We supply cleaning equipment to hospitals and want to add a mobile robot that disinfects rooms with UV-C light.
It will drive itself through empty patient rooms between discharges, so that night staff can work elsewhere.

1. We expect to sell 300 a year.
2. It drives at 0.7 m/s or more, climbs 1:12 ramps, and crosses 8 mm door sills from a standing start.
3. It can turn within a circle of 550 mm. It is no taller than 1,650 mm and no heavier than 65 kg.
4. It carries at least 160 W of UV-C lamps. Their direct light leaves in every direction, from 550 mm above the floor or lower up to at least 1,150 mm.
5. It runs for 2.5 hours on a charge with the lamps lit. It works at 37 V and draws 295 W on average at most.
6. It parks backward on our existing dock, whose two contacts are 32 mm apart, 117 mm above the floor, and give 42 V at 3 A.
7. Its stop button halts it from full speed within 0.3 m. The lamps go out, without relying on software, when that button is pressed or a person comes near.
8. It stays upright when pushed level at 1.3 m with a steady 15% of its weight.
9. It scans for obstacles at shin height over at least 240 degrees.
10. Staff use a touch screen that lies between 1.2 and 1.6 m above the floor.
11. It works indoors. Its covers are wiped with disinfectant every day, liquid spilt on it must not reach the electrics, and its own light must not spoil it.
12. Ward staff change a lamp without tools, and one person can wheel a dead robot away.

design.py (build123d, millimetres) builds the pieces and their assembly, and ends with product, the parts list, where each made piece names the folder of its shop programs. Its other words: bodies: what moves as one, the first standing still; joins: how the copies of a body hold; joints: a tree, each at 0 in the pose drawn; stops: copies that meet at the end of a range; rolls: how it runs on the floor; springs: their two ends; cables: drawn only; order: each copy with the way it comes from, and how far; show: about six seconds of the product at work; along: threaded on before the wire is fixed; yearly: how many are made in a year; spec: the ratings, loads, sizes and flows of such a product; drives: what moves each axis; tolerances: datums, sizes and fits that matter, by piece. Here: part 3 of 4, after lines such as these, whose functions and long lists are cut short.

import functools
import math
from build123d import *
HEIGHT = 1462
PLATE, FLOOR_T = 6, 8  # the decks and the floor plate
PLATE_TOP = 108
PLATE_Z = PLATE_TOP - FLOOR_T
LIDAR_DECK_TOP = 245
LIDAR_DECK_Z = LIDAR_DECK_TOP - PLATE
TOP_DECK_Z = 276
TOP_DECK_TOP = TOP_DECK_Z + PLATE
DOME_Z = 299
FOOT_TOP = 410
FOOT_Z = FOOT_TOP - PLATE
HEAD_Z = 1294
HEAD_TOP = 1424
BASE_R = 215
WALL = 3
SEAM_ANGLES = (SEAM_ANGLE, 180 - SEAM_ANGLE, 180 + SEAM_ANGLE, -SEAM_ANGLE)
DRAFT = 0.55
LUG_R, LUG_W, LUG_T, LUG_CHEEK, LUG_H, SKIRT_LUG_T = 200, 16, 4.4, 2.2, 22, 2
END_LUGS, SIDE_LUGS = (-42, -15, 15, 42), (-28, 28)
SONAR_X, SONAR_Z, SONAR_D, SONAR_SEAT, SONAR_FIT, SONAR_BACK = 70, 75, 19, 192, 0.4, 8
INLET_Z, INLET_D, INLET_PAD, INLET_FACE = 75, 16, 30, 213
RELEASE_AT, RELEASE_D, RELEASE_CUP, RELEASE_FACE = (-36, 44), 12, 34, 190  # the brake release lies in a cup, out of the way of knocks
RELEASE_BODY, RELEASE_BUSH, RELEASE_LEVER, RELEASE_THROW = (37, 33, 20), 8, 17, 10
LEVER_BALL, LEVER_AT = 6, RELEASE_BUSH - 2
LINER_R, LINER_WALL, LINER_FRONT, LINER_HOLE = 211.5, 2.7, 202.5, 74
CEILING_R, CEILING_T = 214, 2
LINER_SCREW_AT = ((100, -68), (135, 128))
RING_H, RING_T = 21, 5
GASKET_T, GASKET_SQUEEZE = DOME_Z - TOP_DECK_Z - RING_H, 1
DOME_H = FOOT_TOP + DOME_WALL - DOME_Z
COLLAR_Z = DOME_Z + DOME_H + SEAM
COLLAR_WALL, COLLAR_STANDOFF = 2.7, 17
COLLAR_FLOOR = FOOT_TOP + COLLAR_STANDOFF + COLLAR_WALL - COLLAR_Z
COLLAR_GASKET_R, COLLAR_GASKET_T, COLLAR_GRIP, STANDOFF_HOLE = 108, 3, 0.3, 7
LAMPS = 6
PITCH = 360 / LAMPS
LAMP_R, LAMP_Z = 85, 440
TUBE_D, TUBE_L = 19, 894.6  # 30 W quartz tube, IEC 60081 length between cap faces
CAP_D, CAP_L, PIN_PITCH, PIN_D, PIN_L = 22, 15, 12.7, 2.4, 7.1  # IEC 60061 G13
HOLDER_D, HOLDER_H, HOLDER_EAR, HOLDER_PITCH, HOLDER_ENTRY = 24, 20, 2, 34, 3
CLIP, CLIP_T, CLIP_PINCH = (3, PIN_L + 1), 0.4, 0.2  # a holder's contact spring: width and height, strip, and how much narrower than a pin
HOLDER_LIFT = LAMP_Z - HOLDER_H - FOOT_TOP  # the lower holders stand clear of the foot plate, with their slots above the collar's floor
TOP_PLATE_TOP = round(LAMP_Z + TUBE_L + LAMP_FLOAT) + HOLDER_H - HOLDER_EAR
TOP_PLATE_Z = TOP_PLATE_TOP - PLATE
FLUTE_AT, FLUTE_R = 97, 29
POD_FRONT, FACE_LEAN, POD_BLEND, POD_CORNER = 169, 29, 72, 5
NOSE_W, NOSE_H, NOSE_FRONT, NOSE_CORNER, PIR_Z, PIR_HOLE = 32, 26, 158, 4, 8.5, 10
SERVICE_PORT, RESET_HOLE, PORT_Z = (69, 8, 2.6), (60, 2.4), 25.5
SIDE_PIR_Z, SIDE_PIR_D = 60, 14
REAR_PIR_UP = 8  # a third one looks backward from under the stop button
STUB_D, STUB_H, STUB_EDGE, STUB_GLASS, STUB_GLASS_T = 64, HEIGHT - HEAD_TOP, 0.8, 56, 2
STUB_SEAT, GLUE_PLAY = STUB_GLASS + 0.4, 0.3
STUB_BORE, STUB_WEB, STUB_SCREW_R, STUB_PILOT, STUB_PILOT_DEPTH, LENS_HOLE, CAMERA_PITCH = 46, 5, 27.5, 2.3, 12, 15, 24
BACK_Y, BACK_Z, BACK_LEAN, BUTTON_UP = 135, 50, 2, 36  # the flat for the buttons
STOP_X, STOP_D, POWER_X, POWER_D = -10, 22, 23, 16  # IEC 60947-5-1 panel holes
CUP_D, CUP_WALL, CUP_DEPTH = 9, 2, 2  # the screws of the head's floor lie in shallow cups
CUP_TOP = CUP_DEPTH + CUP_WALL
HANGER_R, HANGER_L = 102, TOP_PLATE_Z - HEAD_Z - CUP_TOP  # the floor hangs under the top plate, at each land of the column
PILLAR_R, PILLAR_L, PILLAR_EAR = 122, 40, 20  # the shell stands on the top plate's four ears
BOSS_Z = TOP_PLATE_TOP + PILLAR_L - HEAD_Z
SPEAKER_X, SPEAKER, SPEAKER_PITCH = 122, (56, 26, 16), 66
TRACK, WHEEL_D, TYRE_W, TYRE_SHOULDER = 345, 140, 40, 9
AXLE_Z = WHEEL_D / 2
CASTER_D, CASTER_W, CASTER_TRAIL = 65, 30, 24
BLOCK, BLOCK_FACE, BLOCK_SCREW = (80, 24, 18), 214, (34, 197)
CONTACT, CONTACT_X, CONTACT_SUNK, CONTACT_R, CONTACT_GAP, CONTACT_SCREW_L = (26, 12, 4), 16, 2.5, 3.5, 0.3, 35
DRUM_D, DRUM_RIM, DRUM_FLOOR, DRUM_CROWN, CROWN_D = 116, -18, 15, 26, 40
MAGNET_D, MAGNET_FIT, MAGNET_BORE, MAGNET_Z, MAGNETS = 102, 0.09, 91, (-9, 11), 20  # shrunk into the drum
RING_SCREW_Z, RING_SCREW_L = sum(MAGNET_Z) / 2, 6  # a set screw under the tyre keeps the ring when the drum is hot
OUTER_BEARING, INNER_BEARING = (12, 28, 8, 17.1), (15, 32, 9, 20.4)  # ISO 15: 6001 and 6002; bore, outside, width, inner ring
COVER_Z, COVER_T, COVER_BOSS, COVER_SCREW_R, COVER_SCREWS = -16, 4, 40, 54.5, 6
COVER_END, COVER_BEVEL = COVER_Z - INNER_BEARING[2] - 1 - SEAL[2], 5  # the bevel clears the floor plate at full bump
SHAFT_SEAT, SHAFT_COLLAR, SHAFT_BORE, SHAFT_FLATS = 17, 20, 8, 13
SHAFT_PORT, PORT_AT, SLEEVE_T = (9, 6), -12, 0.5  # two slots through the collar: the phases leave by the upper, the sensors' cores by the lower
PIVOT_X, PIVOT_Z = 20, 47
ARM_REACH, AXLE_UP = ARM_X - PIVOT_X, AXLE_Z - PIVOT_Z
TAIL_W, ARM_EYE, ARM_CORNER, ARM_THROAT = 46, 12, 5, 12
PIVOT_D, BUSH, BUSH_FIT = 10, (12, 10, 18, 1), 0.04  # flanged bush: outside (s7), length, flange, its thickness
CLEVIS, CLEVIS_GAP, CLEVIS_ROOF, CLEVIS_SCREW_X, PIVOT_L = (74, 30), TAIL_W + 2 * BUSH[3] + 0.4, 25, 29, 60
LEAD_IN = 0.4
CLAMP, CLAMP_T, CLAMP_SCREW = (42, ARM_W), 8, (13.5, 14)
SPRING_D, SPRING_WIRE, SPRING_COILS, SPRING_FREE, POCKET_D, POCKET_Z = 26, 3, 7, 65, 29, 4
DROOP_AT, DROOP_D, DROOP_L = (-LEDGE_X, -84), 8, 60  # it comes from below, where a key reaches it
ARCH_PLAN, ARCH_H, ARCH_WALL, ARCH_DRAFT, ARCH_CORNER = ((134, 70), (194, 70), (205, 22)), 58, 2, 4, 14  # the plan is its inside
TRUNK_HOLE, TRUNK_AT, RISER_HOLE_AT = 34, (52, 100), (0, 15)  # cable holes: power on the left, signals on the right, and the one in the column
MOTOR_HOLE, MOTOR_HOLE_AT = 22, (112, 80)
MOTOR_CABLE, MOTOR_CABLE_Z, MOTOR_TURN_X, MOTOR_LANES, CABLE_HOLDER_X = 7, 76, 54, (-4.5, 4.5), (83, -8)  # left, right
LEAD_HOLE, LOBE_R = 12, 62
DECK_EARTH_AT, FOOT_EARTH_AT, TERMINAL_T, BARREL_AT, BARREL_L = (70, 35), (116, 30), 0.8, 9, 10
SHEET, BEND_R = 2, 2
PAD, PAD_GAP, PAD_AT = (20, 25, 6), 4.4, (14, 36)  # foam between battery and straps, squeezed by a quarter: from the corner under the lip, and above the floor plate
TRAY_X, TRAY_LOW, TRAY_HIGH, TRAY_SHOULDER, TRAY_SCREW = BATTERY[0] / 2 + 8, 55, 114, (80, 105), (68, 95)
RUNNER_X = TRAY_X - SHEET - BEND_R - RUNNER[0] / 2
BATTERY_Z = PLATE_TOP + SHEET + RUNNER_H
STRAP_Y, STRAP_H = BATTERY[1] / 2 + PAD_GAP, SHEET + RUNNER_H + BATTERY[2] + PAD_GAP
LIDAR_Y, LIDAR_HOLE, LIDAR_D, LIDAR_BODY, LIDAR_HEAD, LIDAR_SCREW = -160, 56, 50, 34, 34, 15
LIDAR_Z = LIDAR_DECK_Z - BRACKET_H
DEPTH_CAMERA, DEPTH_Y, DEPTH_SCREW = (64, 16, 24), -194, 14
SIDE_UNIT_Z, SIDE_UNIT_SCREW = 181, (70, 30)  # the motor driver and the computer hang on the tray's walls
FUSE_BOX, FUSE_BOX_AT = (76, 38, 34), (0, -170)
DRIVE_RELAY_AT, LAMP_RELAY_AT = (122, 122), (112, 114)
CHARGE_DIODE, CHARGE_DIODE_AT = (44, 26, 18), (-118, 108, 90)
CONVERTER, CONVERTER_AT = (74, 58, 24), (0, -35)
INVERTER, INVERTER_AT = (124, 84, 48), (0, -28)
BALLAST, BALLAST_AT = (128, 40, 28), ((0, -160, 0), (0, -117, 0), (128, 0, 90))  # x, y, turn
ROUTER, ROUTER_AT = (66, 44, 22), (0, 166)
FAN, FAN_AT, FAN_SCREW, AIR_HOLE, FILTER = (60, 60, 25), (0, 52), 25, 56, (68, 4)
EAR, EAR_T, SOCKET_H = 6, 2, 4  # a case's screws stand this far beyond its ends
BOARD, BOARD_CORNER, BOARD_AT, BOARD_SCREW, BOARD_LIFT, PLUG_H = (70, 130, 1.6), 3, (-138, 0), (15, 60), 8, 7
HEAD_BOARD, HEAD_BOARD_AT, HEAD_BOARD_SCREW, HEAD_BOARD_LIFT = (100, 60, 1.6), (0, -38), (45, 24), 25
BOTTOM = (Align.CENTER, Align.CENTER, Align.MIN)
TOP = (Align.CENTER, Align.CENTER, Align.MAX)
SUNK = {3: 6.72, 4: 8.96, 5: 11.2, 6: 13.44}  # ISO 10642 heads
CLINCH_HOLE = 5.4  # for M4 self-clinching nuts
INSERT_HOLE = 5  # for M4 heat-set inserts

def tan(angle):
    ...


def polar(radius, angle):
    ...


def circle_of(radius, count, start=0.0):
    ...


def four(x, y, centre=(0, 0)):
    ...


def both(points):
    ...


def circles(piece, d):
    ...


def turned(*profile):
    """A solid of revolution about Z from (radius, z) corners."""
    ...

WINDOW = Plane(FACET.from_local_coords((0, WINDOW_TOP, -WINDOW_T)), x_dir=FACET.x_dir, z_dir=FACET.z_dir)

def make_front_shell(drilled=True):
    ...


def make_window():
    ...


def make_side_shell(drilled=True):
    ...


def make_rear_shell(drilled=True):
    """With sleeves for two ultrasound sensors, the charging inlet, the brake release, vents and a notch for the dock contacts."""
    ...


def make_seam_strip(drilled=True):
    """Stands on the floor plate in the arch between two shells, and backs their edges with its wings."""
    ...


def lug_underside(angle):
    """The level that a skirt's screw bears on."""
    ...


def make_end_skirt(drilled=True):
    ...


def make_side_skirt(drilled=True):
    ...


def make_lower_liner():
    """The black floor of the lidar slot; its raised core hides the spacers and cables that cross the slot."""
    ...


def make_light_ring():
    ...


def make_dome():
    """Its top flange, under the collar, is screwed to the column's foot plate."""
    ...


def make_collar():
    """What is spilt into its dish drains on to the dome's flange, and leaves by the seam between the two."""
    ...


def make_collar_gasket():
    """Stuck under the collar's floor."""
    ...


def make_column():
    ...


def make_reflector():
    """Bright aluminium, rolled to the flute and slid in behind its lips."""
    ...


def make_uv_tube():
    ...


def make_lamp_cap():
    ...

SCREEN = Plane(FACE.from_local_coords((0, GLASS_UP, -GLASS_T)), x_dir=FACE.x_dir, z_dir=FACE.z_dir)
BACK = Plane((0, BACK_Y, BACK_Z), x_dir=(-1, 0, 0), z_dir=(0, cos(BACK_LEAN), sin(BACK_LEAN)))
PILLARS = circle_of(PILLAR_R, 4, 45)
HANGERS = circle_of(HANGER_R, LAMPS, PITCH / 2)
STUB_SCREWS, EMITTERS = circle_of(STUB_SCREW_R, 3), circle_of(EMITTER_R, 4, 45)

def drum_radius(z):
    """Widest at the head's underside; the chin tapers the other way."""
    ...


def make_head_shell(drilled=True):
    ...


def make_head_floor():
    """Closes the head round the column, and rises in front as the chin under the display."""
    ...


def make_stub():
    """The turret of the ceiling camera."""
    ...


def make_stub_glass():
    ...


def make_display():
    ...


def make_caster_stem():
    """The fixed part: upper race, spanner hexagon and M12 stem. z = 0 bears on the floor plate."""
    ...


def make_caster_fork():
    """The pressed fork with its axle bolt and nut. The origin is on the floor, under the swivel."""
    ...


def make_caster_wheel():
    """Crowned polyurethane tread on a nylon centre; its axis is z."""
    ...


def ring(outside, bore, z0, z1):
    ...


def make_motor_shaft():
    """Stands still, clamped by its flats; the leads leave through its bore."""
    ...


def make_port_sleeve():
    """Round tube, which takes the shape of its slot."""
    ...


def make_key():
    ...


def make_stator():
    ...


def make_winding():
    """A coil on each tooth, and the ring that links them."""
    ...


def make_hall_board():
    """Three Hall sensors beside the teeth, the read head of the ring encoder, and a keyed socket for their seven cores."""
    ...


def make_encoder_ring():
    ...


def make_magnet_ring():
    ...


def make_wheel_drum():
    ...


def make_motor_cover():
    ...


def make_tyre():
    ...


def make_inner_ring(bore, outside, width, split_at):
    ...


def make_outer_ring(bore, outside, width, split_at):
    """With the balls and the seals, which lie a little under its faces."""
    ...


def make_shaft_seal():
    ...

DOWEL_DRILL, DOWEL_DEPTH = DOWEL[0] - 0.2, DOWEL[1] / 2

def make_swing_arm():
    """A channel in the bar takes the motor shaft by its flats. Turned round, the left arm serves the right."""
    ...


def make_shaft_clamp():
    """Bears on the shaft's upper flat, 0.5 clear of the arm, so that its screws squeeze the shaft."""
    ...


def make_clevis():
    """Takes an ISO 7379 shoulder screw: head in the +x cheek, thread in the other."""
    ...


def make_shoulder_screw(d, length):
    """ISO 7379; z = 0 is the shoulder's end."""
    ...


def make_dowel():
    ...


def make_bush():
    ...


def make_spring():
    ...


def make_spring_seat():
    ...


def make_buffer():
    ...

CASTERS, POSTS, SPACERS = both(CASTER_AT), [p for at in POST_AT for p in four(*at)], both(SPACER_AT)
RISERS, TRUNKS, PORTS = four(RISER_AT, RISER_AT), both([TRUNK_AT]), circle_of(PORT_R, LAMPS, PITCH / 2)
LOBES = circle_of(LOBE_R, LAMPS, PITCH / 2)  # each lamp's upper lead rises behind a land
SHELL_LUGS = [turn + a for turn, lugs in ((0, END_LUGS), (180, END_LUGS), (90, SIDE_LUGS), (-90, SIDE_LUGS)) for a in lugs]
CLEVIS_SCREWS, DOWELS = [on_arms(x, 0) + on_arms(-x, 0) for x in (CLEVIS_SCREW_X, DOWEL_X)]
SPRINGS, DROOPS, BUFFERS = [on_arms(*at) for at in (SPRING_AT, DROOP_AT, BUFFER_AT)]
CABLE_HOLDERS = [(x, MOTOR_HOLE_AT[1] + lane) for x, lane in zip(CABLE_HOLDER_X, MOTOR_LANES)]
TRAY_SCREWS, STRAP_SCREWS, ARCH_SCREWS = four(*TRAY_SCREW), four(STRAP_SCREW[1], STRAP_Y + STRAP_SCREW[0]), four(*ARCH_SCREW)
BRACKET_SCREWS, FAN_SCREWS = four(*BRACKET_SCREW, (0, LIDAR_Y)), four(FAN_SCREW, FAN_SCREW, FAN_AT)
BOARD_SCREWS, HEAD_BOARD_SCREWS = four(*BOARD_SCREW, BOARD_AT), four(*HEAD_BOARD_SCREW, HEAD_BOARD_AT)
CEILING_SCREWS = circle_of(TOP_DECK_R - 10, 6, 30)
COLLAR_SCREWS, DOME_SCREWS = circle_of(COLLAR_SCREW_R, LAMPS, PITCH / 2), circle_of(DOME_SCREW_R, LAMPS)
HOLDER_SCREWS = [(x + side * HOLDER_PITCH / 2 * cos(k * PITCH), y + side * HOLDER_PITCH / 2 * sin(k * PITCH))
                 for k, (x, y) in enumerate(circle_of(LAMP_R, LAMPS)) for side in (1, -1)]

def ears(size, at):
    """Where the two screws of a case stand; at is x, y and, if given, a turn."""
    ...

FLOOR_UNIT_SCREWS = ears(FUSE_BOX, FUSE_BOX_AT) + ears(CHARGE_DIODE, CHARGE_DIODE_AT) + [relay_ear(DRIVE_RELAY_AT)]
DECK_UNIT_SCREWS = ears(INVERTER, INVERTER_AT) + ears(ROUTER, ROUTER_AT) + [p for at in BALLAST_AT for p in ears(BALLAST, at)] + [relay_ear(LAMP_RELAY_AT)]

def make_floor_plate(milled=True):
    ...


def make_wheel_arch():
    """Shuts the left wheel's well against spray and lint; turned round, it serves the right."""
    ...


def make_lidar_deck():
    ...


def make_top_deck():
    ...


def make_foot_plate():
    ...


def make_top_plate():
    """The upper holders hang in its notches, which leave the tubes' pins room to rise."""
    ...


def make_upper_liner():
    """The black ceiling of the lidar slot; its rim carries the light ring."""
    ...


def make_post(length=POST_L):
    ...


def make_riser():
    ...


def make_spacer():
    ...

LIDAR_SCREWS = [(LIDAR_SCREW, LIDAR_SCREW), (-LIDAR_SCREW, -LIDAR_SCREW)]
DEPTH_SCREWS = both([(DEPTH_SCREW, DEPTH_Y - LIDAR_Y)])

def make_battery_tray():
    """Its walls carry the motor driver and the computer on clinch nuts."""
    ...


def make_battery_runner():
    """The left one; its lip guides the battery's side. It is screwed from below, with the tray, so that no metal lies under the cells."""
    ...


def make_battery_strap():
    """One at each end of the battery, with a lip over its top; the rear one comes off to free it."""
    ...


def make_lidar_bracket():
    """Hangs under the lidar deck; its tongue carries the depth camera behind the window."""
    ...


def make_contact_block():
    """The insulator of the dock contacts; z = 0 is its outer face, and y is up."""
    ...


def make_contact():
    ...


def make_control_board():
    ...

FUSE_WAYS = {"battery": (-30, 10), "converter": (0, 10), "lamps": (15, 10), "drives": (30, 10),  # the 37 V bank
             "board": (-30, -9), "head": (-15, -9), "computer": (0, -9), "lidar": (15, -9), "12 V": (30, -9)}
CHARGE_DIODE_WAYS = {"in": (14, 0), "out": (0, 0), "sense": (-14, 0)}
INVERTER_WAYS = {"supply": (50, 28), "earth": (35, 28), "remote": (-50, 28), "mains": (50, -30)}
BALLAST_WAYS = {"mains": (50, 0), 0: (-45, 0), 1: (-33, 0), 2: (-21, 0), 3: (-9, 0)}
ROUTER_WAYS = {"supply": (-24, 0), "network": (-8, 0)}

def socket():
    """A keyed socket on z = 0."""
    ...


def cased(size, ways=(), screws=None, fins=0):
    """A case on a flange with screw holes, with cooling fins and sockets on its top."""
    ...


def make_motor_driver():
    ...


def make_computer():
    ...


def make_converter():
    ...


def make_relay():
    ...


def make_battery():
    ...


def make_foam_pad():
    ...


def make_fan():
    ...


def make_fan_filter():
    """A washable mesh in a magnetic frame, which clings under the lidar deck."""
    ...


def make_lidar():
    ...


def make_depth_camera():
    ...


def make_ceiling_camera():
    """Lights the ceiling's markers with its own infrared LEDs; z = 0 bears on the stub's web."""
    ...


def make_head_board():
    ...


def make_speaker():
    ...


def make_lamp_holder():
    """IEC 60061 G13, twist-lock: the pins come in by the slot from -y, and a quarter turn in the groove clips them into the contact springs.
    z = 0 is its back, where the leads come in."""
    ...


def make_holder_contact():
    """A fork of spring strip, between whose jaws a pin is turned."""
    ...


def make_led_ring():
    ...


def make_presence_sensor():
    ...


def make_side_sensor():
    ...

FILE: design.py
def make_service_socket():
    with BuildPart() as usb:
        with BuildSketch():
            SlotOverall(SERVICE_PORT[1] - GLUE_PLAY, SERVICE_PORT[2] - GLUE_PLAY)
        extrude(amount=-16)
        with BuildSketch():
            SlotOverall(SERVICE_PORT[1] - 1, SERVICE_PORT[2] - 0.9)
        extrude(amount=-5, mode=Mode.SUBTRACT)
    return usb.part


def make_sonar():
    """In its rubber sleeve, with a socket behind; z = 0 is the back of the shell's seat."""
    r = (SONAR_D + SONAR_FIT) / 2
    with BuildPart() as sonar:
        add(turned((0, -SONAR_BACK), (r + 1.3, -SONAR_BACK), (r + 1.3, 0), (r, 0), (r, 8.5), (r - 0.5, 9), (0, 9)))
        with Locations(Pos(0, 0, -SONAR_BACK) * Rot(180, 0, 0)):
            add(socket())
    return sonar.part


RELEASE_WAY = Pos(RELEASE_BODY[0] / 2, 0, -WALL - RELEASE_BODY[2] / 2) * Rot(0, 90, 0)


def make_release_switch():
    with BuildPart() as switch:
        with Locations((0, 0, -WALL)):
            Box(*RELEASE_BODY, align=TOP)
            Cylinder(RELEASE_D / 2, WALL + RELEASE_BUSH, align=BOTTOM)
        chamfer(circles(switch, RELEASE_D).sort_by(Axis.Z)[-1], LEAD_IN)
        with Locations((0, 0, LEVER_AT - LEVER_BALL / 2)):
            Cylinder(LEVER_BALL / 2 + 0.02, RELEASE_BUSH, align=BOTTOM, mode=Mode.SUBTRACT)
        with Locations(RELEASE_WAY):
            add(socket())
    return switch.part


def make_release_lever():
    with BuildPart() as lever:
        Cone(1.5, 2.3, RELEASE_LEVER, align=BOTTOM)
        fillet(lever.edges().filter_by(GeomType.CIRCLE).sort_by(Axis.Z)[-1], 1.8)
        Sphere(LEVER_BALL / 2)
    return lever.part


def make_panel_part(d, bezel, depth):
    """A threaded barrel behind a bezel."""
    return turned((0, -depth), (d / 2 - 1, -depth), (d / 2 - 1, -12), (d / 2, -12), (d / 2, 0), (bezel / 2, 0), (bezel / 2, 1.2), (bezel / 2 - 1, 2),
                  (d / 2 - 2, 2), (d / 2 - 2, 1.4), (0, 1.4))


def make_stop_mushroom():
    with BuildPart() as mushroom:
        add(turned((0, 1.4), (STOP_D / 2 - 2.1, 1.4), (STOP_D / 2 - 2.1, 12), (18, 14), (18, 24), (0, 24)))
        fillet(mushroom.edges().filter_by(GeomType.CIRCLE).group_by(Axis.Z)[-1], 6)
    return mushroom.part


# ======== Standard parts

HEADS = {"cap": {3: (5.5, 3, 2.5), 4: (7, 4, 3), 5: (8.5, 5, 4), 6: (10, 6, 5)},  # ISO 4762: across, high, key
         "button": {3: (5.7, 1.65, 2), 4: (7.6, 2.2, 2.5), 5: (9.5, 2.75, 3)},  # ISO 7380
         "sunk": {d: (SUNK[d], 0, key) for d, key in ((3, 2), (4, 2.5), (5, 3), (6, 4))},  # ISO 10642
         "pan": {2.9: (5.5, 2.4, 1.5)},  # ISO 7049
         "set": {4: (4, 0, 2)}}  # ISO 4026
STUD = {3: 5, 4: 6}  # of a standoff


def key_socket(across, top, depth):
    with BuildPart() as hollow:
        with BuildSketch(Plane.XY.offset(top)):
            RegularPolygon(across / 2, 6, major_radius=False)
        extrude(amount=-depth)
    return hollow.part


@functools.cache
def make_screw(kind, d, length):
    across, high, key = HEADS[kind][d]
    r, rim = d / 2, across / 2
    head = {"cap": ((r, 0), (rim, 0), (rim, 0.9 * high), (0.9 * rim, high)), "sunk": ((r, r - rim), (rim, 0)),
            "button": ((r, 0), (rim, 0), (rim, 0.15 * high), (0.8 * rim, 0.65 * high), (0.5 * rim, high)),
            "pan": ((r, 0), (rim, 0), (rim, 0.55 * high), (0.65 * rim, high)), "set": ((r, 0),)}[kind]
    with BuildPart() as screw:
        add(turned((0, -length), (0.8 * r, -length), (r, 0.2 * r - length), *head, (0, high)))
        add(key_socket(key, high, 0.4 * d), mode=Mode.SUBTRACT)
    return screw.part


def make_nut(d, across, height, crown=0.0):
    with BuildPart() as nut:
        with BuildSketch():
            RegularPolygon(across / 2, 6, major_radius=False)
        extrude(amount=height)
        if crown:
            Cylinder(0.46 * across, height + crown, align=BOTTOM)
        Hole(d / 2)
    return nut.part


def make_standoff(d, across, length, male):
    """A hexagon spacer on z = 0, tapped at the top; at the bottom a stud, or tapped too."""
    with BuildPart() as standoff:
        with BuildSketch():
            RegularPolygon(across / 2, 6, major_radius=False)
        extrude(amount=length)
        with Locations((0, 0, length)):
            Cylinder(d / 2, min(3 * d, length - 1), align=TOP, mode=Mode.SUBTRACT)
        Cylinder(d / 2, STUD[d] if male else 3 * d, align=TOP if male else BOTTOM, mode=Mode.ADD if male else Mode.SUBTRACT)
    return standoff.part


def make_clinch_nut():
    return turned((2, -0.9), (CLINCH_HOLE / 2, -0.9), (CLINCH_HOLE / 2, 0), (3.95, 0), (3.95, 2), (2, 2))


def make_terminal():
    """A ring terminal for M4, with its crimp barrel bent up."""
    with BuildPart() as terminal:
        with BuildSketch():
            with Locations((BARREL_AT / 2, 0)):
                SlotCenterToCenter(BARREL_AT, 8)
            Circle(4.3 / 2, mode=Mode.SUBTRACT)
        extrude(amount=TERMINAL_T)
        with Locations((BARREL_AT, 0)):
            Cylinder(4.5 / 2, BARREL_L, align=BOTTOM)
    return terminal.part


def make_cable_holder():
    """Screws into the floor plate from below; its tie grips a motor cable that runs along x."""
    drop, tie = PLATE_Z - MOTOR_CABLE_Z, MOTOR_CABLE / 2 + 1.2
    with BuildPart() as holder:
        Cylinder(4 / 2, 5, align=BOTTOM)
        with BuildSketch():
            RegularPolygon(4, 6, major_radius=False)
        extrude(amount=MOTOR_CABLE / 2 + 0.2 - drop)
        with BuildSketch(Plane.YZ):
            with Locations((0, -drop)):
                Circle(tie)
                Circle(MOTOR_CABLE / 2 + 0.05, mode=Mode.SUBTRACT)
        extrude(amount=2, both=True)
    return holder.part


def make_grommet(hole, lip=2, grip=PLATE):
    r = hole / 2
    return turned((r - 2, -1.5), (r + lip, -1.5), (r + lip, 0), (r, 0), (r, grip), (r + lip, grip), (r + lip, grip + 1.5), (r - 2, grip + 1.5))


# ======== Places

SIDES = (1, -1)  # left, right
FLIP = Rot(180, 0, 0)
BASE, HEAD = Pos(0, 0, PLATE_TOP), Pos(0, 0, HEAD_Z)
REAR = BASE * Rot(0, 0, 180)
HUBS = [Plane((side * TRACK / 2, 0, AXLE_Z), x_dir=(0, side, 0), z_dir=(side, 0, 0)).location for side in SIDES]
PIVOTS = [Pos(side * PIVOT_X, 0, PIVOT_Z) * Rot(0, 0, 90 * side) for side in SIDES]
TURNS = [Rot(0, 0, 90 - 90 * side) for side in SIDES]  # a left piece, and the same turned round on the right
TRAY_WALLS = [Plane((side * TRAY_X, 0, SIDE_UNIT_Z), x_dir=(0, side, 0), z_dir=(side, 0, 0)).location for side in SIDES]
FLUTES = [Rot(0, 0, k * PITCH) for k in range(LAMPS)]
LOWER_HOLDERS = [flute * Pos(0, -LAMP_R, FOOT_TOP + HOLDER_LIFT) for flute in FLUTES]
UPPER_HOLDERS = [flute * Pos(0, -LAMP_R, TOP_PLATE_TOP + HOLDER_EAR) * Rot(0, 180, 0) for flute in FLUTES]
FUSE_PLACE, FAN_PLACE = Pos(*FUSE_BOX_AT, PLATE_TOP), Pos(*FAN_AT, TOP_DECK_TOP)
DRIVE_RELAY, LAMP_RELAY = [Pos(*at, z) * Rot(0, 0, 180) for at, z in ((DRIVE_RELAY_AT, PLATE_TOP), (LAMP_RELAY_AT, TOP_DECK_TOP))]
CHARGE_DIODE_PLACE = Pos(*CHARGE_DIODE_AT[:2], PLATE_TOP) * Rot(0, 0, CHARGE_DIODE_AT[2])
CONVERTER_PLACE = Pos(*CONVERTER_AT, LIDAR_DECK_Z) * Rot(0, 180, 0)
INVERTER_PLACE, ROUTER_PLACE = Pos(*INVERTER_AT, TOP_DECK_TOP), Pos(*ROUTER_AT, TOP_DECK_TOP)
BALLASTS = [Pos(x, y, TOP_DECK_TOP) * Rot(0, 0, turn) for x, y, turn in BALLAST_AT]
BOARD_Z, HEAD_BOARD_Z = TOP_DECK_TOP + BOARD_LIFT, TOP_PLATE_TOP + HEAD_BOARD_LIFT
BRACKET_PLACE = Pos(0, LIDAR_Y, LIDAR_Z - SHEET)
BLOCK_PLACE = Plane((0, BLOCK_FACE, PLATE_TOP + BLOCK[2] / 2), x_dir=(-1, 0, 0), z_dir=(0, 1, 0)).location
CONTACTS = [BLOCK_PLACE * Pos(side * CONTACT_X, 0, -CONTACT_SUNK) for side in SIDES]
CONTACT_BACKS = [at * Pos(0, 0, CONTACT_SUNK - BLOCK[1]) * FLIP for at in CONTACTS]
NUT_M4 = (4, 7, 3.2)
CONTACT_TERMINALS = [at * Pos(0, 0, NUT_M4[2]) * turn for at, turn in zip(CONTACT_BACKS, TURNS)]

EARTHS = [Pos(*DECK_EARTH_AT, TOP_DECK_TOP), Pos(*FOOT_EARTH_AT, FOOT_Z) * FLIP]
SONARS = [REAR * Pos(-side * SONAR_X, -SONAR_SEAT, SONAR_Z) * Rot(90, 0, 0) for side in SIDES]
INLET_PLACE = REAR * Pos(0, -INLET_FACE, INLET_Z) * Rot(90, 0, 0)
RELEASE_PLACE = REAR * Pos(RELEASE_AT[0], -RELEASE_FACE, RELEASE_AT[1]) * Rot(90, 0, 0)
STOP_PLACE, POWER_PLACE = [HEAD * BACK.location * Pos(x, BUTTON_UP) for x in (STOP_X, POWER_X)]
SIDE_SENSORS = [HEAD * Pos(side * drum_radius(SIDE_PIR_Z - SIDE_PIR_D / 2), 0, SIDE_PIR_Z) * Rot(0, 90 * side, 0) for side in SIDES]
REAR_SENSOR = HEAD * BACK.location * Pos(0, REAR_PIR_UP)
FRONT_SENSOR = HEAD * Pos(0, -NOSE_FRONT - (PIR_Z + 4) * tan(DRAFT), PIR_Z) * Rot(90, 0, 0)
SPEAKER_PLACE = HEAD * Pos(SPEAKER_X, 0) * Rot(0, 0, 90)
SERVICE_PLACE = HEAD * Pos(SERVICE_PORT[0], 1.5 - POD_FRONT, PORT_Z) * Rot(90, 0, 0)
STUB_WEB_TOP = HEIGHT - STUB_GLASS_T
STOP_DEPTH, POWER_DEPTH, INLET_DEPTH = 38, 24, 22


def standing(points, z):
    return [Pos(x, y, z) for x, y in points]


def hanging(points, z):
    return [Pos(x, y, z) * FLIP for x, y in points]


GROMMETS = standing(TRUNKS, LIDAR_DECK_Z) + standing(TRUNKS, TOP_DECK_Z) + [Pos(*RISER_HOLE_AT, z) for z in (FOOT_Z, TOP_PLATE_Z)]
STRAPS = [BASE * Rot(0, 0, turn) * Pos(STRAP_Y, 0) for turn in (-90, 90)]  # front, rear
PADS = [strap * at * Pos(0, 0, shift) for strap, shift in zip(STRAPS, (0, PAD_GAP - PAD[2]))  # stuck to the front strap, and to the battery's rear end
        for at in (Pos(-PAD_AT[0], 0, STRAP_H) * FLIP, Pos(0, 0, PAD_AT[1]) * Rot(0, -90, 0))]
TUBES = [at * Pos(0, 0, HOLDER_H) for at in LOWER_HOLDERS]

if __name__ == "__main__":
    side_shell, seam_strip, end_skirt, side_skirt = make_side_shell(), make_seam_strip(), make_end_skirt(), make_side_skirt()
    post, riser, spacer, pad = make_post(), make_riser(), make_spacer(), make_foam_pad()
    shaft, key, stator, winding = make_motor_shaft(), make_key(), make_stator(), make_winding()
    hall_board, encoder_ring = make_hall_board(), make_encoder_ring()
    drum, magnet_ring, cover, tyre, seal = make_wheel_drum(), make_magnet_ring(), make_motor_cover(), make_tyre(), make_shaft_seal()
    drum_rings, cover_rings = [(make_inner_ring(*size), make_outer_ring(*size)) for size in (OUTER_BEARING, INNER_BEARING)]
    arm, clamp, clevis, bush, pivot_screw = make_swing_arm(), make_shaft_clamp(), make_clevis(), make_bush(), make_shoulder_screw(PIVOT_D, PIVOT_L)
    spring, seat, buffer = make_spring(), make_spring_seat(), make_buffer()
    droop_screw, dowel = make_shoulder_screw(DROOP_D, DROOP_L), make_dowel()
    wheel_arch, runner, strap = make_wheel_arch(), make_battery_runner(), make_battery_strap()
    stem, fork, caster_wheel = make_caster_stem(), make_caster_fork(), make_caster_wheel()
    caster_washer, caster_nut = ring(24, 13, 0, 2.5), make_nut(12, 18, 10.8, crown=3.6)
    reflector, tube, cap, holder, holder_contact = make_reflector(), make_uv_tube(), make_lamp_cap(), make_lamp_holder(), make_holder_contact()
    terminal, cable_holder = make_terminal(), make_cable_holder()
    relay, ballast, contact = make_relay(), cased(BALLAST, BALLAST_WAYS.values()), make_contact()
    sonar, side_sensor = make_sonar(), make_side_sensor()
    grommet, clinch_nut = make_grommet(TRUNK_HOLE), make_clinch_nut()
    lug_insert, boss_insert = ring(INSERT_HOLE, 4, -4, 0), ring(INSERT_HOLE, 4, -6, 0)
    board_standoff, collar_standoff, head_standoff, holder_standoff = [make_standoff(3, 5.5, length, male=True)
                                                                       for length in (BOARD_LIFT, COLLAR_STANDOFF, HEAD_BOARD_LIFT, HOLDER_LIFT)]
    pillar, hanger = make_standoff(4, 7, PILLAR_L, male=True), make_standoff(4, 7, HANGER_L, male=False)
    port_sleeve, lead_grommet = make_port_sleeve(), make_grommet(LEAD_HOLE, lip=0.8)
    contact_nut, terminal_nut, panel_nut = make_nut(*NUT_M4), make_nut(*NUT_M4, crown=1.8), make_nut(POWER_D, 19, 3)
    unit_screw, small_screw, deck_screw = make_screw("button", 4, 6), make_screw("button", 3, 6), make_screw("sunk", 6, 16)
    lugs = [polar(LUG_R, angle) for angle in SHELL_LUGS]
    strip_lugs = [polar(LUG_R, angle) for angle in SEAM_ANGLES]

    assembly = Compound(children=[
        Pos(0, 0, PLATE_Z) * make_floor_plate(),  # Floor plate-1
        Pos(*MOTOR_HOLE_AT, PLATE_Z) * make_grommet(MOTOR_HOLE, grip=FLOOR_T),  # Motor grommet-1
        *[at * cable_holder for at in standing(CABLE_HOLDERS, PLATE_Z)],  # Cable holder
        *[at * post for at in standing(POSTS, PLATE_TOP)],  # Post
        *[at * make_screw("cap", 6, 16) for at in hanging(POSTS, PLATE_Z)],  # Post screw

        *[hub * shaft for hub in HUBS],  # Motor shaft
        *[hub * key for hub in HUBS],  # Stator key
        *[hub * Pos(0, 0, PORT_AT) * Rot(turn, 0, 0) * port_sleeve for hub in HUBS for turn in (-90, 90)],  # Port sleeve
        *[hub * stator for hub in HUBS],  # Stator
        *[hub * winding for hub in HUBS],  # Winding
        *[hub * hall_board for hub in HUBS],  # Hall board
        *[hub * drum for hub in HUBS],  # Wheel drum
        *[hub * magnet_ring for hub in HUBS],  # Magnet ring
        *[hub * Pos(MAGNET_D / 2 + RING_SCREW_L, 0, RING_SCREW_Z) * Rot(0, 90, 0) * make_screw("set", 4, RING_SCREW_L) for hub in HUBS],  # Ring screw
        *[hub * tyre for hub in HUBS],  # Tyre
        *[hub * Pos(0, 0, DRUM_FLOOR) * drum_rings[0] for hub in HUBS],  # Drum bearing inner
        *[hub * Pos(0, 0, DRUM_FLOOR) * drum_rings[1] for hub in HUBS],  # Drum bearing outer
        *[hub * cover for hub in HUBS],  # Motor cover
        *[hub * Pos(0, 0, COVER_Z) * FLIP * cover_rings[0] for hub in HUBS],  # Cover bearing inner
        *[hub * Pos(0, 0, COVER_Z) * FLIP * cover_rings[1] for hub in HUBS],  # Cover bearing outer
        *[hub * Pos(0, 0, COVER_END) * seal for hub in HUBS],  # Shaft seal
        *[hub * encoder_ring for hub in HUBS],  # Encoder ring
        *[hub * at * make_screw("button", 3, 10) for hub in HUBS for at in hanging(circle_of(COVER_SCREW_R, COVER_SCREWS), DRUM_RIM - COVER_T)],  # Cover screw

        *[pivot * arm for pivot in PIVOTS],  # Swing arm
        *[pivot * Rot(0, -90 * side, 0) * Pos(0, 0, TAIL_W / 2) * bush for pivot in PIVOTS for side in SIDES],  # Pivot bush
        *[pivot * Pos(0, -ARM_REACH, AXLE_UP + SHAFT_FLATS / 2) * clamp for pivot in PIVOTS],  # Shaft clamp
        *[pivot * at * make_screw("sunk", 5, 20) for pivot in PIVOTS for at in standing(four(*CLAMP_SCREW, (0, -ARM_REACH)), AXLE_UP + SHAFT_FLATS / 2 + CLAMP_T)],  # Clamp screw
        *[pivot * clevis for pivot in PIVOTS],  # Clevis
        *[pivot * Pos(-CLEVIS_GAP / 2, 0, 0) * Rot(0, 90, 0) * pivot_screw for pivot in PIVOTS],  # Pivot screw
        *[at * dowel for at in standing(DOWELS, PLATE_Z - DOWEL_DEPTH)],  # Clevis dowel
        *[at * make_screw("cap", 6, 20) for at in standing(CLEVIS_SCREWS, PLATE_TOP)],  # Clevis screw
        *[at * spring for at in standing(SPRINGS, PIVOT_Z + POCKET_Z)],  # Spring
        *[at * seat for at in standing(SPRINGS, PLATE_Z)],  # Spring seat
        *[at * make_screw("cap", 5, 20) for at in standing(SPRINGS, PLATE_TOP)],  # Seat screw
        *[at * buffer for at in standing(BUFFERS, PLATE_Z)],  # Bump stop
        *[at * droop_screw for at in hanging(DROOPS, PLATE_Z)],  # Droop screw
        *[BASE * turn * wheel_arch for turn in TURNS],  # Wheel arch
        *[at * make_screw("button", 3, 8) for at in standing(ARCH_SCREWS, PLATE_TOP + ARCH_WALL)],  # Arch screw

        *[at * stem for at in standing(CASTERS, PLATE_Z)],  # Caster stem
        *[at * fork for at in standing(CASTERS, 0)],  # Caster fork
        *[at * Pos(0, -CASTER_TRAIL) * Rot(0, 90, 0) * caster_wheel for at in standing(CASTERS, CASTER_D / 2)],  # Caster wheel
        *[at * caster_washer for at in standing(CASTERS, PLATE_TOP)],  # Caster washer
        *[at * caster_nut for at in standing(CASTERS, PLATE_TOP + 2.5)],  # Caster nut

        BASE * make_battery_tray(),  # Battery tray-1
        *[wall * at * clinch_nut for wall in TRAY_WALLS for at in hanging(four(*SIDE_UNIT_SCREW), -SHEET)],  # Clinch nut
        *[BASE * turn * Pos(RUNNER_X, 0, SHEET) * runner for turn in TURNS],  # Battery runner
        *[at * make_screw("cap", 5, 20) for at in hanging(TRAY_SCREWS, PLATE_Z)],  # Tray screw
        TRAY_WALLS[0] * make_motor_driver(),  # Motor driver-1
        TRAY_WALLS[1] * make_computer(),  # Computer-1
        *[wall * at * unit_screw for wall in TRAY_WALLS for at in standing(four(*SIDE_UNIT_SCREW), EAR_T)],  # Wall screw
        *[at * pad for at in PADS],  # Foam pad
        Pos(0, 0, BATTERY_Z) * make_battery(),  # Battery-1
        *[at * strap for at in STRAPS],  # Battery strap
        *[at * make_screw("button", 5, 10) for at in standing(STRAP_SCREWS, PLATE_TOP + SHEET)],  # Strap screw
        FUSE_PLACE * cased(FUSE_BOX, FUSE_WAYS.values()),  # Fuse box-1
        *[at * relay for at in (DRIVE_RELAY, LAMP_RELAY)],  # Relay
        CHARGE_DIODE_PLACE * cased(CHARGE_DIODE, CHARGE_DIODE_WAYS.values()),  # Charge diode-1
        *[at * unit_screw for at in standing(FLOOR_UNIT_SCREWS, PLATE_TOP + EAR_T)],  # Floor screw
        BLOCK_PLACE * make_contact_block(),  # Contact block-1
        *[at * contact for at in CONTACTS],  # Dock contact
        *[at * Pos(0, 0, CONTACT[2]) * make_screw("sunk", 4, CONTACT_SCREW_L) for at in CONTACTS],  # Contact screw
        *[at * contact_nut for at in [seat * FLIP for seat in CONTACTS] + CONTACT_BACKS],  # Contact nut
        *[at * terminal for at in CONTACT_TERMINALS + EARTHS],  # Ring terminal
        *[at * Pos(0, 0, TERMINAL_T) * terminal_nut for at in CONTACT_TERMINALS],  # Terminal nut
        *[at * make_screw("sunk", 4, 25) for at in standing(both([BLOCK_SCREW]), PLATE_TOP + BLOCK[2])],  # Block screw

        Pos(0, 0, LIDAR_DECK_Z) * make_lidar_deck(),  # Lidar deck-1
        *[at * deck_screw for at in standing(POSTS, LIDAR_DECK_TOP)],  # Deck screw
        *[at * grommet for at in GROMMETS],  # Grommet
        BRACKET_PLACE * make_lidar_bracket(),  # Lidar bracket-1
        Pos(0, LIDAR_Y, LIDAR_Z) * make_lidar(),  # Lidar-1
        Pos(0, DEPTH_Y, LIDAR_Z) * make_depth_camera(),  # Depth camera-1
        *[BRACKET_PLACE * at * make_screw("button", 3, 8) for at in hanging(LIDAR_SCREWS + DEPTH_SCREWS, 0)],  # Sensor screw
        CONVERTER_PLACE * make_converter(),  # Converter-1
        Pos(*FAN_AT, LIDAR_DECK_Z) * make_fan_filter(),  # Fan filter-1
        *[at * unit_screw for at in hanging(BRACKET_SCREWS + ears(CONVERTER, CONVERTER_AT), LIDAR_DECK_Z - EAR_T)],  # Under-deck screw
        Pos(0, 0, LIDAR_DECK_TOP) * make_lower_liner(),  # Lower liner-1
        *[at * make_screw("button", 3, 8) for at in standing(both(LINER_SCREW_AT), LIDAR_DECK_TOP + LINER_WALL)],  # Liner screw
        *[at * spacer for at in standing(SPACERS, LIDAR_DECK_TOP)],  # Spacer

        Pos(0, 0, TOP_DECK_Z) * make_top_deck(),  # Top deck-1
        *[at * make_screw("sunk", 6, 45) for at in standing(SPACERS, TOP_DECK_TOP)],  # Spacer screw
        Pos(0, 0, TOP_DECK_Z - CEILING_T) * make_upper_liner(),  # Upper liner-1
        *[at * small_screw for at in hanging(CEILING_SCREWS, TOP_DECK_Z - CEILING_T)],  # Ceiling screw
        *[at * riser for at in standing(RISERS, TOP_DECK_TOP)],  # Riser
        *[at * deck_screw for at in hanging(RISERS, TOP_DECK_Z) + standing(RISERS, FOOT_TOP)],  # Riser screw
        INVERTER_PLACE * cased(INVERTER, INVERTER_WAYS.values(), fins=4),  # Inverter-1
        *[at * ballast for at in BALLASTS],  # Ballast
        ROUTER_PLACE * cased(ROUTER, ROUTER_WAYS.values()),  # Router-1
        *[at * unit_screw for at in standing(DECK_UNIT_SCREWS, TOP_DECK_TOP + EAR_T)],  # Unit screw
        FAN_PLACE * make_fan(),  # Fan-1
        *[at * make_screw("cap", 4, 30) for at in standing(FAN_SCREWS, TOP_DECK_TOP + FAN[2])],  # Fan screw
        *[at * board_standoff for at in standing(BOARD_SCREWS, TOP_DECK_TOP)],  # Board standoff
        Pos(*BOARD_AT, BOARD_Z) * make_control_board(),  # Control board-1
        *[at * small_screw for at in standing(BOARD_SCREWS, BOARD_Z + BOARD[2])],  # Board screw
        Pos(0, 0, TOP_DECK_Z) * make_led_ring(),  # LED ring-1
        Pos(0, 0, TOP_DECK_Z) * make_light_ring(),  # Light ring-1
        Pos(0, 0, TOP_DECK_Z + RING_H) * ring(2 * BASE_R - 1, 2 * (BASE_R - RING_T), 0, GASKET_T + GASKET_SQUEEZE),  # Ring gasket-1

        Pos(0, 0, FOOT_Z) * make_foot_plate(),  # Foot plate-1
        *[at * Pos(0, 0, TERMINAL_T) * unit_screw for at in EARTHS],  # Earth screw
        *[at * lead_grommet for at in standing(LOBES + circle_of(LAMP_R, LAMPS), FOOT_Z) + standing(LOBES, TOP_PLATE_Z)],  # Lead grommet
        Pos(0, 0, FOOT_TOP) * make_column(),  # Column-1
        *[at * make_screw("cap", 6, 25) for at in hanging(PORTS, FOOT_Z) + standing(PORTS, TOP_PLATE_TOP)],  # Column screw
        *[flute * Pos(0, -FLUTE_AT, FOOT_TOP) * reflector for flute in FLUTES],  # Reflector
        *[at * holder_standoff for at in standing(HOLDER_SCREWS, FOOT_TOP)],  # Holder standoff
        *[at * holder for at in LOWER_HOLDERS + UPPER_HOLDERS],  # Lamp holder
        *[at * Pos(side * PIN_PITCH / 2, 0, HOLDER_H - CLIP[1]) * holder_contact for at in LOWER_HOLDERS + UPPER_HOLDERS for side in SIDES],  # Holder contact
        *[at * make_screw("button", 3, 8) for z in (FOOT_TOP + HOLDER_LIFT, TOP_PLATE_TOP) for at in standing(HOLDER_SCREWS, z + HOLDER_EAR)],  # Holder screw
        *[at * tube for at in TUBES],  # UV tube
        *[at * end * cap for at in TUBES for end in (Pos(), Pos(0, 0, TUBE_L) * FLIP)],  # Tube cap
        Pos(0, 0, DOME_Z) * make_dome(),  # Dome-1
        *[at * make_screw("button", 4, 8) for at in standing(DOME_SCREWS, DOME_Z + DOME_H)],  # Dome screw
        *[at * collar_standoff for at in standing(COLLAR_SCREWS, FOOT_TOP)],  # Collar standoff
        Pos(0, 0, COLLAR_Z) * make_collar(),  # Collar-1
        Pos(0, 0, FOOT_TOP + COLLAR_STANDOFF - COLLAR_GASKET_T) * make_collar_gasket(),  # Collar gasket-1
        *[at * make_screw("button", 3, 8) for at in standing(COLLAR_SCREWS, COLLAR_Z + COLLAR_FLOOR)],  # Collar screw

        HEAD * make_head_floor(),  # Head floor-1
        *[at * hanger for at in standing(HANGERS, HEAD_Z + CUP_TOP)],  # Hanger
        *[at * make_screw("button", 4, 12) for at in hanging(HANGERS, HEAD_Z + CUP_DEPTH) + standing(HANGERS, TOP_PLATE_TOP)],  # Hanger screw
        SPEAKER_PLACE * Pos(0, 0, WALL) * make_speaker(),  # Speaker-1
        *[SPEAKER_PLACE * at * make_screw("button", 3, 8) for at in hanging(both([(SPEAKER_PITCH / 2, 0)]), 0)],  # Speaker screw
        FRONT_SENSOR * make_presence_sensor(),  # Presence sensor-1
        SERVICE_PLACE * make_service_socket(),  # Service socket-1
        Pos(0, 0, TOP_PLATE_Z) * make_top_plate(),  # Top plate-1
        *[at * head_standoff for at in standing(HEAD_BOARD_SCREWS, TOP_PLATE_TOP)],  # Head standoff
        Pos(*HEAD_BOARD_AT, HEAD_BOARD_Z) * make_head_board(),  # Display board-1
        *[at * small_screw for at in standing(HEAD_BOARD_SCREWS, HEAD_BOARD_Z + HEAD_BOARD[2])],  # Display board screw
        HEAD * make_head_shell(),  # Head shell-1
        HEAD * SCREEN.location * make_display(),  # Display-1
        *[at * boss_insert for at in hanging(PILLARS, HEAD_Z + BOSS_Z)],  # Boss insert
        *[at * pillar for at in hanging(PILLARS, HEAD_Z + BOSS_Z)],  # Pillar
        *[at * make_screw("button", 4, 12) for at in hanging(PILLARS, TOP_PLATE_Z)],  # Head screw
        *[at * side_sensor for at in (*SIDE_SENSORS, REAR_SENSOR)],  # Side sensor
        STOP_PLACE * make_panel_part(STOP_D, 30, STOP_DEPTH),  # Stop button-1
        STOP_PLACE * make_stop_mushroom(),  # Stop mushroom-1
        STOP_PLACE * Pos(0, 0, -WALL) * FLIP * make_nut(STOP_D, 27, 5),  # Stop nut-1
        POWER_PLACE * make_panel_part(POWER_D, 19, POWER_DEPTH),  # Power button-1
        *[at * Pos(0, 0, -WALL) * FLIP * panel_nut for at in (POWER_PLACE, INLET_PLACE)],  # Panel nut
        Pos(0, 0, HEAD_TOP) * make_stub(),  # Stub-1
        Pos(0, 0, STUB_WEB_TOP) * make_stub_glass(),  # Stub glass-1
        Pos(0, 0, STUB_WEB_TOP - STUB_WEB) * make_ceiling_camera(),  # Ceiling camera-1
        *[at * make_screw("sunk", 3, 10) for at in standing(both([(CAMERA_PITCH / 2, 0)]), STUB_WEB_TOP)],  # Camera screw
        *[at * make_screw("pan", 2.9, 13) for at in hanging(STUB_SCREWS, HEAD_TOP - WALL)],  # Stub screw

        BASE * make_front_shell(),  # Front shell-1
        BASE * WINDOW.location * make_window(),  # Window-1
        REAR * make_rear_shell(),  # Rear shell-1
        *[at * sonar for at in SONARS],  # Ultrasound sensor
        INLET_PLACE * make_panel_part(INLET_D, 20, INLET_DEPTH),  # Charging inlet-1
        RELEASE_PLACE * make_release_switch(),  # Brake release-1
        RELEASE_PLACE * Pos(0, 0, LEVER_AT) * Rot(-RELEASE_THROW, 0, 0) * make_release_lever(),  # Release lever-1
        RELEASE_PLACE * make_nut(RELEASE_D, 14, 2.5),  # Release nut-1
        *[BASE * Rot(0, 0, 90 * side) * side_shell for side in SIDES],  # Side shell
        *[BASE * Rot(0, 0, angle) * seam_strip for angle in SEAM_ANGLES],  # Seam strip
        *[BASE * Rot(0, 0, angle) * end_skirt for angle in (0, 180)],  # End skirt
        *[BASE * Rot(0, 0, 90 * side) * side_skirt for side in SIDES],  # Side skirt
        *[at * lug_insert for at in hanging(lugs + strip_lugs, PLATE_TOP)],  # Lug insert
        *[Pos(*at, lug_underside(angle)) * FLIP * make_screw("button", 4, 16) for at, angle in zip(lugs, 2 * END_LUGS + 2 * SIDE_LUGS)],  # Shell screw
        *[at * make_screw("button", 4, 12) for at in hanging(strip_lugs, PLATE_Z)],  # Strip screw
    ])


# ======== Harness

WIRE = {0.25: 1.2, 0.75: 1.9, 1: 2.1, 1.5: 2.4, 2.5: 3, 4: 3.7}  # ISO 6722 thin-wall cores, 105 C: mm2 and diameter


def spot(place, x=0.0, y=0.0, z=0.0):
    return (place * Pos(x, y, z)).position


def plug(place, size, way):
    """The floor of a socket on top of a case."""
    return spot(place, *way, size[2] + SOCKET_H - 1)


def lead(d, colour, *corners, moving=()):
    """A cable through corners, each rounded to four diameters where there is room; moving names the bodies of its first points."""
    corners = [Vector(c) for c in corners]
    ways = [(b - a).normalized() for a, b in zip(corners, corners[1:])]
    wants = [0, *(4 * d * tan(a.get_angle(b) / 2) for a, b in zip(ways, ways[1:])), 0]
    room = [min(1, 0.97 * (b - a).length / max(p + q, 0.01)) for a, b, p, q in zip(corners, corners[1:], wants, wants[1:])]
    points = [(corners[0], ways[0])]
    for k in range(1, len(ways)):
        back = wants[k] * min(room[k - 1], room[k])
        points += [(corners[k] - ways[k - 1] * back, ways[k - 1]), (corners[k] + ways[k] * back, ways[k])]
    points.append((corners[-1], ways[-1]))
    bodies = [*moving, *["frame"] * len(points)]
    return {"d": d, "finish": f"{colour} rubber",
            "through": [[body, [round(v, 2) for v in p], [round(v, 4) for v in way]] for body, (p, way) in zip(bodies, points)]}


def two_leads(area, across, *corners, gap=0.2):
    """Plus and minus side by side, each a core of so many mm2."""
    d = WIRE[area]
    return [lead(d, colour, *[Vector(c) + across.normalized() * side * (d + gap) / 2 for c in corners]) for side, colour in ((1, "black"), (-1, "red"))]


def at_level(z, *points):
    return [Vector(Vector(p).X, Vector(p).Y, z) for p in points]


def over(start, z, *points):
    """From a socket straight up or down to a level, along it, and straight into the last point."""
    return [start, *at_level(z, start, *points), points[-1]]
